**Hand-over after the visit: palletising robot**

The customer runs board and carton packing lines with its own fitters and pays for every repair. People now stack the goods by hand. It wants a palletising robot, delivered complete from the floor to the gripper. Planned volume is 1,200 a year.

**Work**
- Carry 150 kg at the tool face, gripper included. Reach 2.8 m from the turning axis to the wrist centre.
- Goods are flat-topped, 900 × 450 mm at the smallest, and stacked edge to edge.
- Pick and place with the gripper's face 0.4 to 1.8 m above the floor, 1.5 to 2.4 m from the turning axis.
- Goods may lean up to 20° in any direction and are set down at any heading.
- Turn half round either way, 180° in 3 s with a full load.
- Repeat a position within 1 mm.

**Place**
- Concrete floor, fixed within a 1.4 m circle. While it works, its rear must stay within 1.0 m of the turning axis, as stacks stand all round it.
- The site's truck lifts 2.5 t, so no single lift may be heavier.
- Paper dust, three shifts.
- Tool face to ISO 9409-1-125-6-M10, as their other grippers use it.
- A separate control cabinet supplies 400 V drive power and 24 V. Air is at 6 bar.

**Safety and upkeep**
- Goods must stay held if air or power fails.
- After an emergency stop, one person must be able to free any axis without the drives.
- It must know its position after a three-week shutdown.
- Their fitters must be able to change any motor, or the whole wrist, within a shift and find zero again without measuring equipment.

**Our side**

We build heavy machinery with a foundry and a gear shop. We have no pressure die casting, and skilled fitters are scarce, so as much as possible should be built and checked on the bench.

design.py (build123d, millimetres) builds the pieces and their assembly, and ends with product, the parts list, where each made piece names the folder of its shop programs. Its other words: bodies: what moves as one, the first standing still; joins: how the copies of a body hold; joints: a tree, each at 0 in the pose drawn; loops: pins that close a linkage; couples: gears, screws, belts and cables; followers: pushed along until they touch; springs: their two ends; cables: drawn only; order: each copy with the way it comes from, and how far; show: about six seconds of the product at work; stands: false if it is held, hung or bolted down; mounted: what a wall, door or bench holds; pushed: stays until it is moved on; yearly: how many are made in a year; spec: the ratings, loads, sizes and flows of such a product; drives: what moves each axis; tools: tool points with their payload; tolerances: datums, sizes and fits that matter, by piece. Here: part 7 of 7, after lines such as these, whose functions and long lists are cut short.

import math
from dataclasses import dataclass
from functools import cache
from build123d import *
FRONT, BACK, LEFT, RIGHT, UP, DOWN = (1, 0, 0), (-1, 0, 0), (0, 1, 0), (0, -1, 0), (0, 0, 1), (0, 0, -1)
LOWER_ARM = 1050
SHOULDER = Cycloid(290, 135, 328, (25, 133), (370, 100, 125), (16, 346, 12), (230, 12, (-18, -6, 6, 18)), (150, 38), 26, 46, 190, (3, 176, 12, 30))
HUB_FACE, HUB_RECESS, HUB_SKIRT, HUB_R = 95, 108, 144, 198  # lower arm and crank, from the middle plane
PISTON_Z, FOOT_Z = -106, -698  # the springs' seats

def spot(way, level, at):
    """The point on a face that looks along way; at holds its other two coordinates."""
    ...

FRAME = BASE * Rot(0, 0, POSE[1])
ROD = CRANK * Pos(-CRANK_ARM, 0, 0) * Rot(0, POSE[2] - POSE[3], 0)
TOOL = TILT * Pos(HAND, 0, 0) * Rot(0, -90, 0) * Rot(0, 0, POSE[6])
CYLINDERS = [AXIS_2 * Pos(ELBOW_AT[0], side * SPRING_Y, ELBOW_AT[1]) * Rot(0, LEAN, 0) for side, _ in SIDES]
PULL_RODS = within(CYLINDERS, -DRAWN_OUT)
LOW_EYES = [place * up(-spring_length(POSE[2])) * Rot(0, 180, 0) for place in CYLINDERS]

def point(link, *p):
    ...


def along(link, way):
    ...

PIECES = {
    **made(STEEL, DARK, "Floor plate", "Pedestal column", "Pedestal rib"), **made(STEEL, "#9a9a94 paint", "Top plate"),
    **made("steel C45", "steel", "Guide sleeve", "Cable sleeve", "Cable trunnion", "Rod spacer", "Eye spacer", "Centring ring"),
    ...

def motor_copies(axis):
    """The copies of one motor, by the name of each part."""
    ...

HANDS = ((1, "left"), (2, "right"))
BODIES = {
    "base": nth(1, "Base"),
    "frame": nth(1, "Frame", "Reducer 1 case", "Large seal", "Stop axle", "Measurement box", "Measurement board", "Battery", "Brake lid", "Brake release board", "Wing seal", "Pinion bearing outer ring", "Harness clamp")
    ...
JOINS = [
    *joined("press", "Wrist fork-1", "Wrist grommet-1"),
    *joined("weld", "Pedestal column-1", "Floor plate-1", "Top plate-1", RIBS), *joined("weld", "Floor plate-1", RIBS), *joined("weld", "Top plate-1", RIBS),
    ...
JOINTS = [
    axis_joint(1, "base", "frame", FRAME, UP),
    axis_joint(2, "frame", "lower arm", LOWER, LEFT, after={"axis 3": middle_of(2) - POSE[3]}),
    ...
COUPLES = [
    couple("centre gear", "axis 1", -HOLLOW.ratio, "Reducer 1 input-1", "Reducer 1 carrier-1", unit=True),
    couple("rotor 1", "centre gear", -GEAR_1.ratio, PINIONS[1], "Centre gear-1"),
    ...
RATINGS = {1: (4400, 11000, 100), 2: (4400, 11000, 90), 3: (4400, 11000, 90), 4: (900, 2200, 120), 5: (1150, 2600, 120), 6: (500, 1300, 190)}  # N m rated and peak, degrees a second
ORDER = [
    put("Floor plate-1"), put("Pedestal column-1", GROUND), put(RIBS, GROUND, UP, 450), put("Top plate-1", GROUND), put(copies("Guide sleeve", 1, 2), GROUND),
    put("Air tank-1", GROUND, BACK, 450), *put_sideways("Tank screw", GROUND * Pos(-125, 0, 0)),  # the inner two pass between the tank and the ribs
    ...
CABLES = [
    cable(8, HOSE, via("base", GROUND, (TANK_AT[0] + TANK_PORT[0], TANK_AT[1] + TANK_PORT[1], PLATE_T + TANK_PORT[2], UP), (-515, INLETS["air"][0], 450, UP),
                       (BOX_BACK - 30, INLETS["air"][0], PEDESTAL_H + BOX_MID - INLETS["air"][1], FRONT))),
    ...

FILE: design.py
def pinned(zone, *faces):
    """Dowel holes that are held within a zone of that diameter; a face is its way, its level and the holes in it."""
    return {"features": [{"at": [round(v, 3) for v in spot(way, level - 5 * sum(way), at)], "position": zone} for way, level, pattern in faces for at in pattern]}


HUB_ZONE = 0.06  # for three diamond pins beside a pilot
TOLERANCES = {
    "Lower arm": pinned(HUB_ZONE, (LEFT, HUB_FACE, SHOULDER.dowels)),
    "Crank": pinned(HUB_ZONE, (RIGHT, -HUB_FACE, SHOULDER.dowels)),
}


def pose(*angles, seconds):
    return {"move": {f"axis {n}": angle for n, angle in enumerate(angles, 1)}, "seconds": seconds}


product = {
    "name": "Six-axis palletising robot, 2.8 m, 150 kg, with pedestal and suction gripper",
    "yearly": 1200,
    "pieces": PIECES,
    "bodies": BODIES,
    "joins": JOINS,
    "joints": JOINTS,
    "loops": [{"between": ["rod", "upper arm"], "at": point(ROD, 0, 0, LOWER_ARM), "axis": along(ROD, LEFT)},
              *[{"between": [f"{hand} pull rod", "frame"], "at": point(LOW_EYES[k - 1], 0, 0, 0), "axis": along(FRAME, LEFT)} for k, hand in HANDS]],
    "couples": COUPLES,
    "followers": [{"joint": "stop pin", "between": ["Stop pin-1", "Base-1"], "pushed": True}],
    "springs": [{"copy": f"{spring}-{k}", "from": [f"{hand} cylinder", point(CYLINDERS[k - 1], 0, 0, FOOT_Z)], "to": [f"{hand} pull rod", point(PULL_RODS[k - 1], 0, 0, PISTON_Z)]}
                for k, hand in HANDS for spring in ("Outer spring", "Inner spring")],
    "drives": [{"joint": f"axis {n}", "by": motor_copies(n)["stator"] + motor_copies(n)["rotor"], "rated": rated, "peak": peak, "speed": speed, "brake": True} for n, (rated, peak, speed) in RATINGS.items()],
    "tools": [{"on": "Tool flange-1", "at": point(TOOL, 0, 0, 0), "payload_kg": 150}],
    "cables": CABLES,
    "order": ORDER,
    "show": [pose(50, 34, 16, 0, -16, 0, seconds=1), pose(50, 8, -8, 0, 8, 0, seconds=0.7), pose(-135, 8, -8, 0, 8, 90, seconds=2), pose(-135, 46, 28, 0, -28, 90, seconds=0.8),
             pose(-135, 20, 0, 30, -20, 90, seconds=0.6), pose(0, 0, 0, 0, 0, 0, seconds=1.5)],
    "tolerances": TOLERANCES,
    "stands": False,
    "mounted": ["Floor plate-1"],
    "spec": {
        "grams": 2220000 + 580000 + 30000,
        "loads": [{"on": "Tool flange-1", "newtons": 1500, "way": list(DOWN), "at": point(TOOL, 0, 0, 0)}],
    },
}
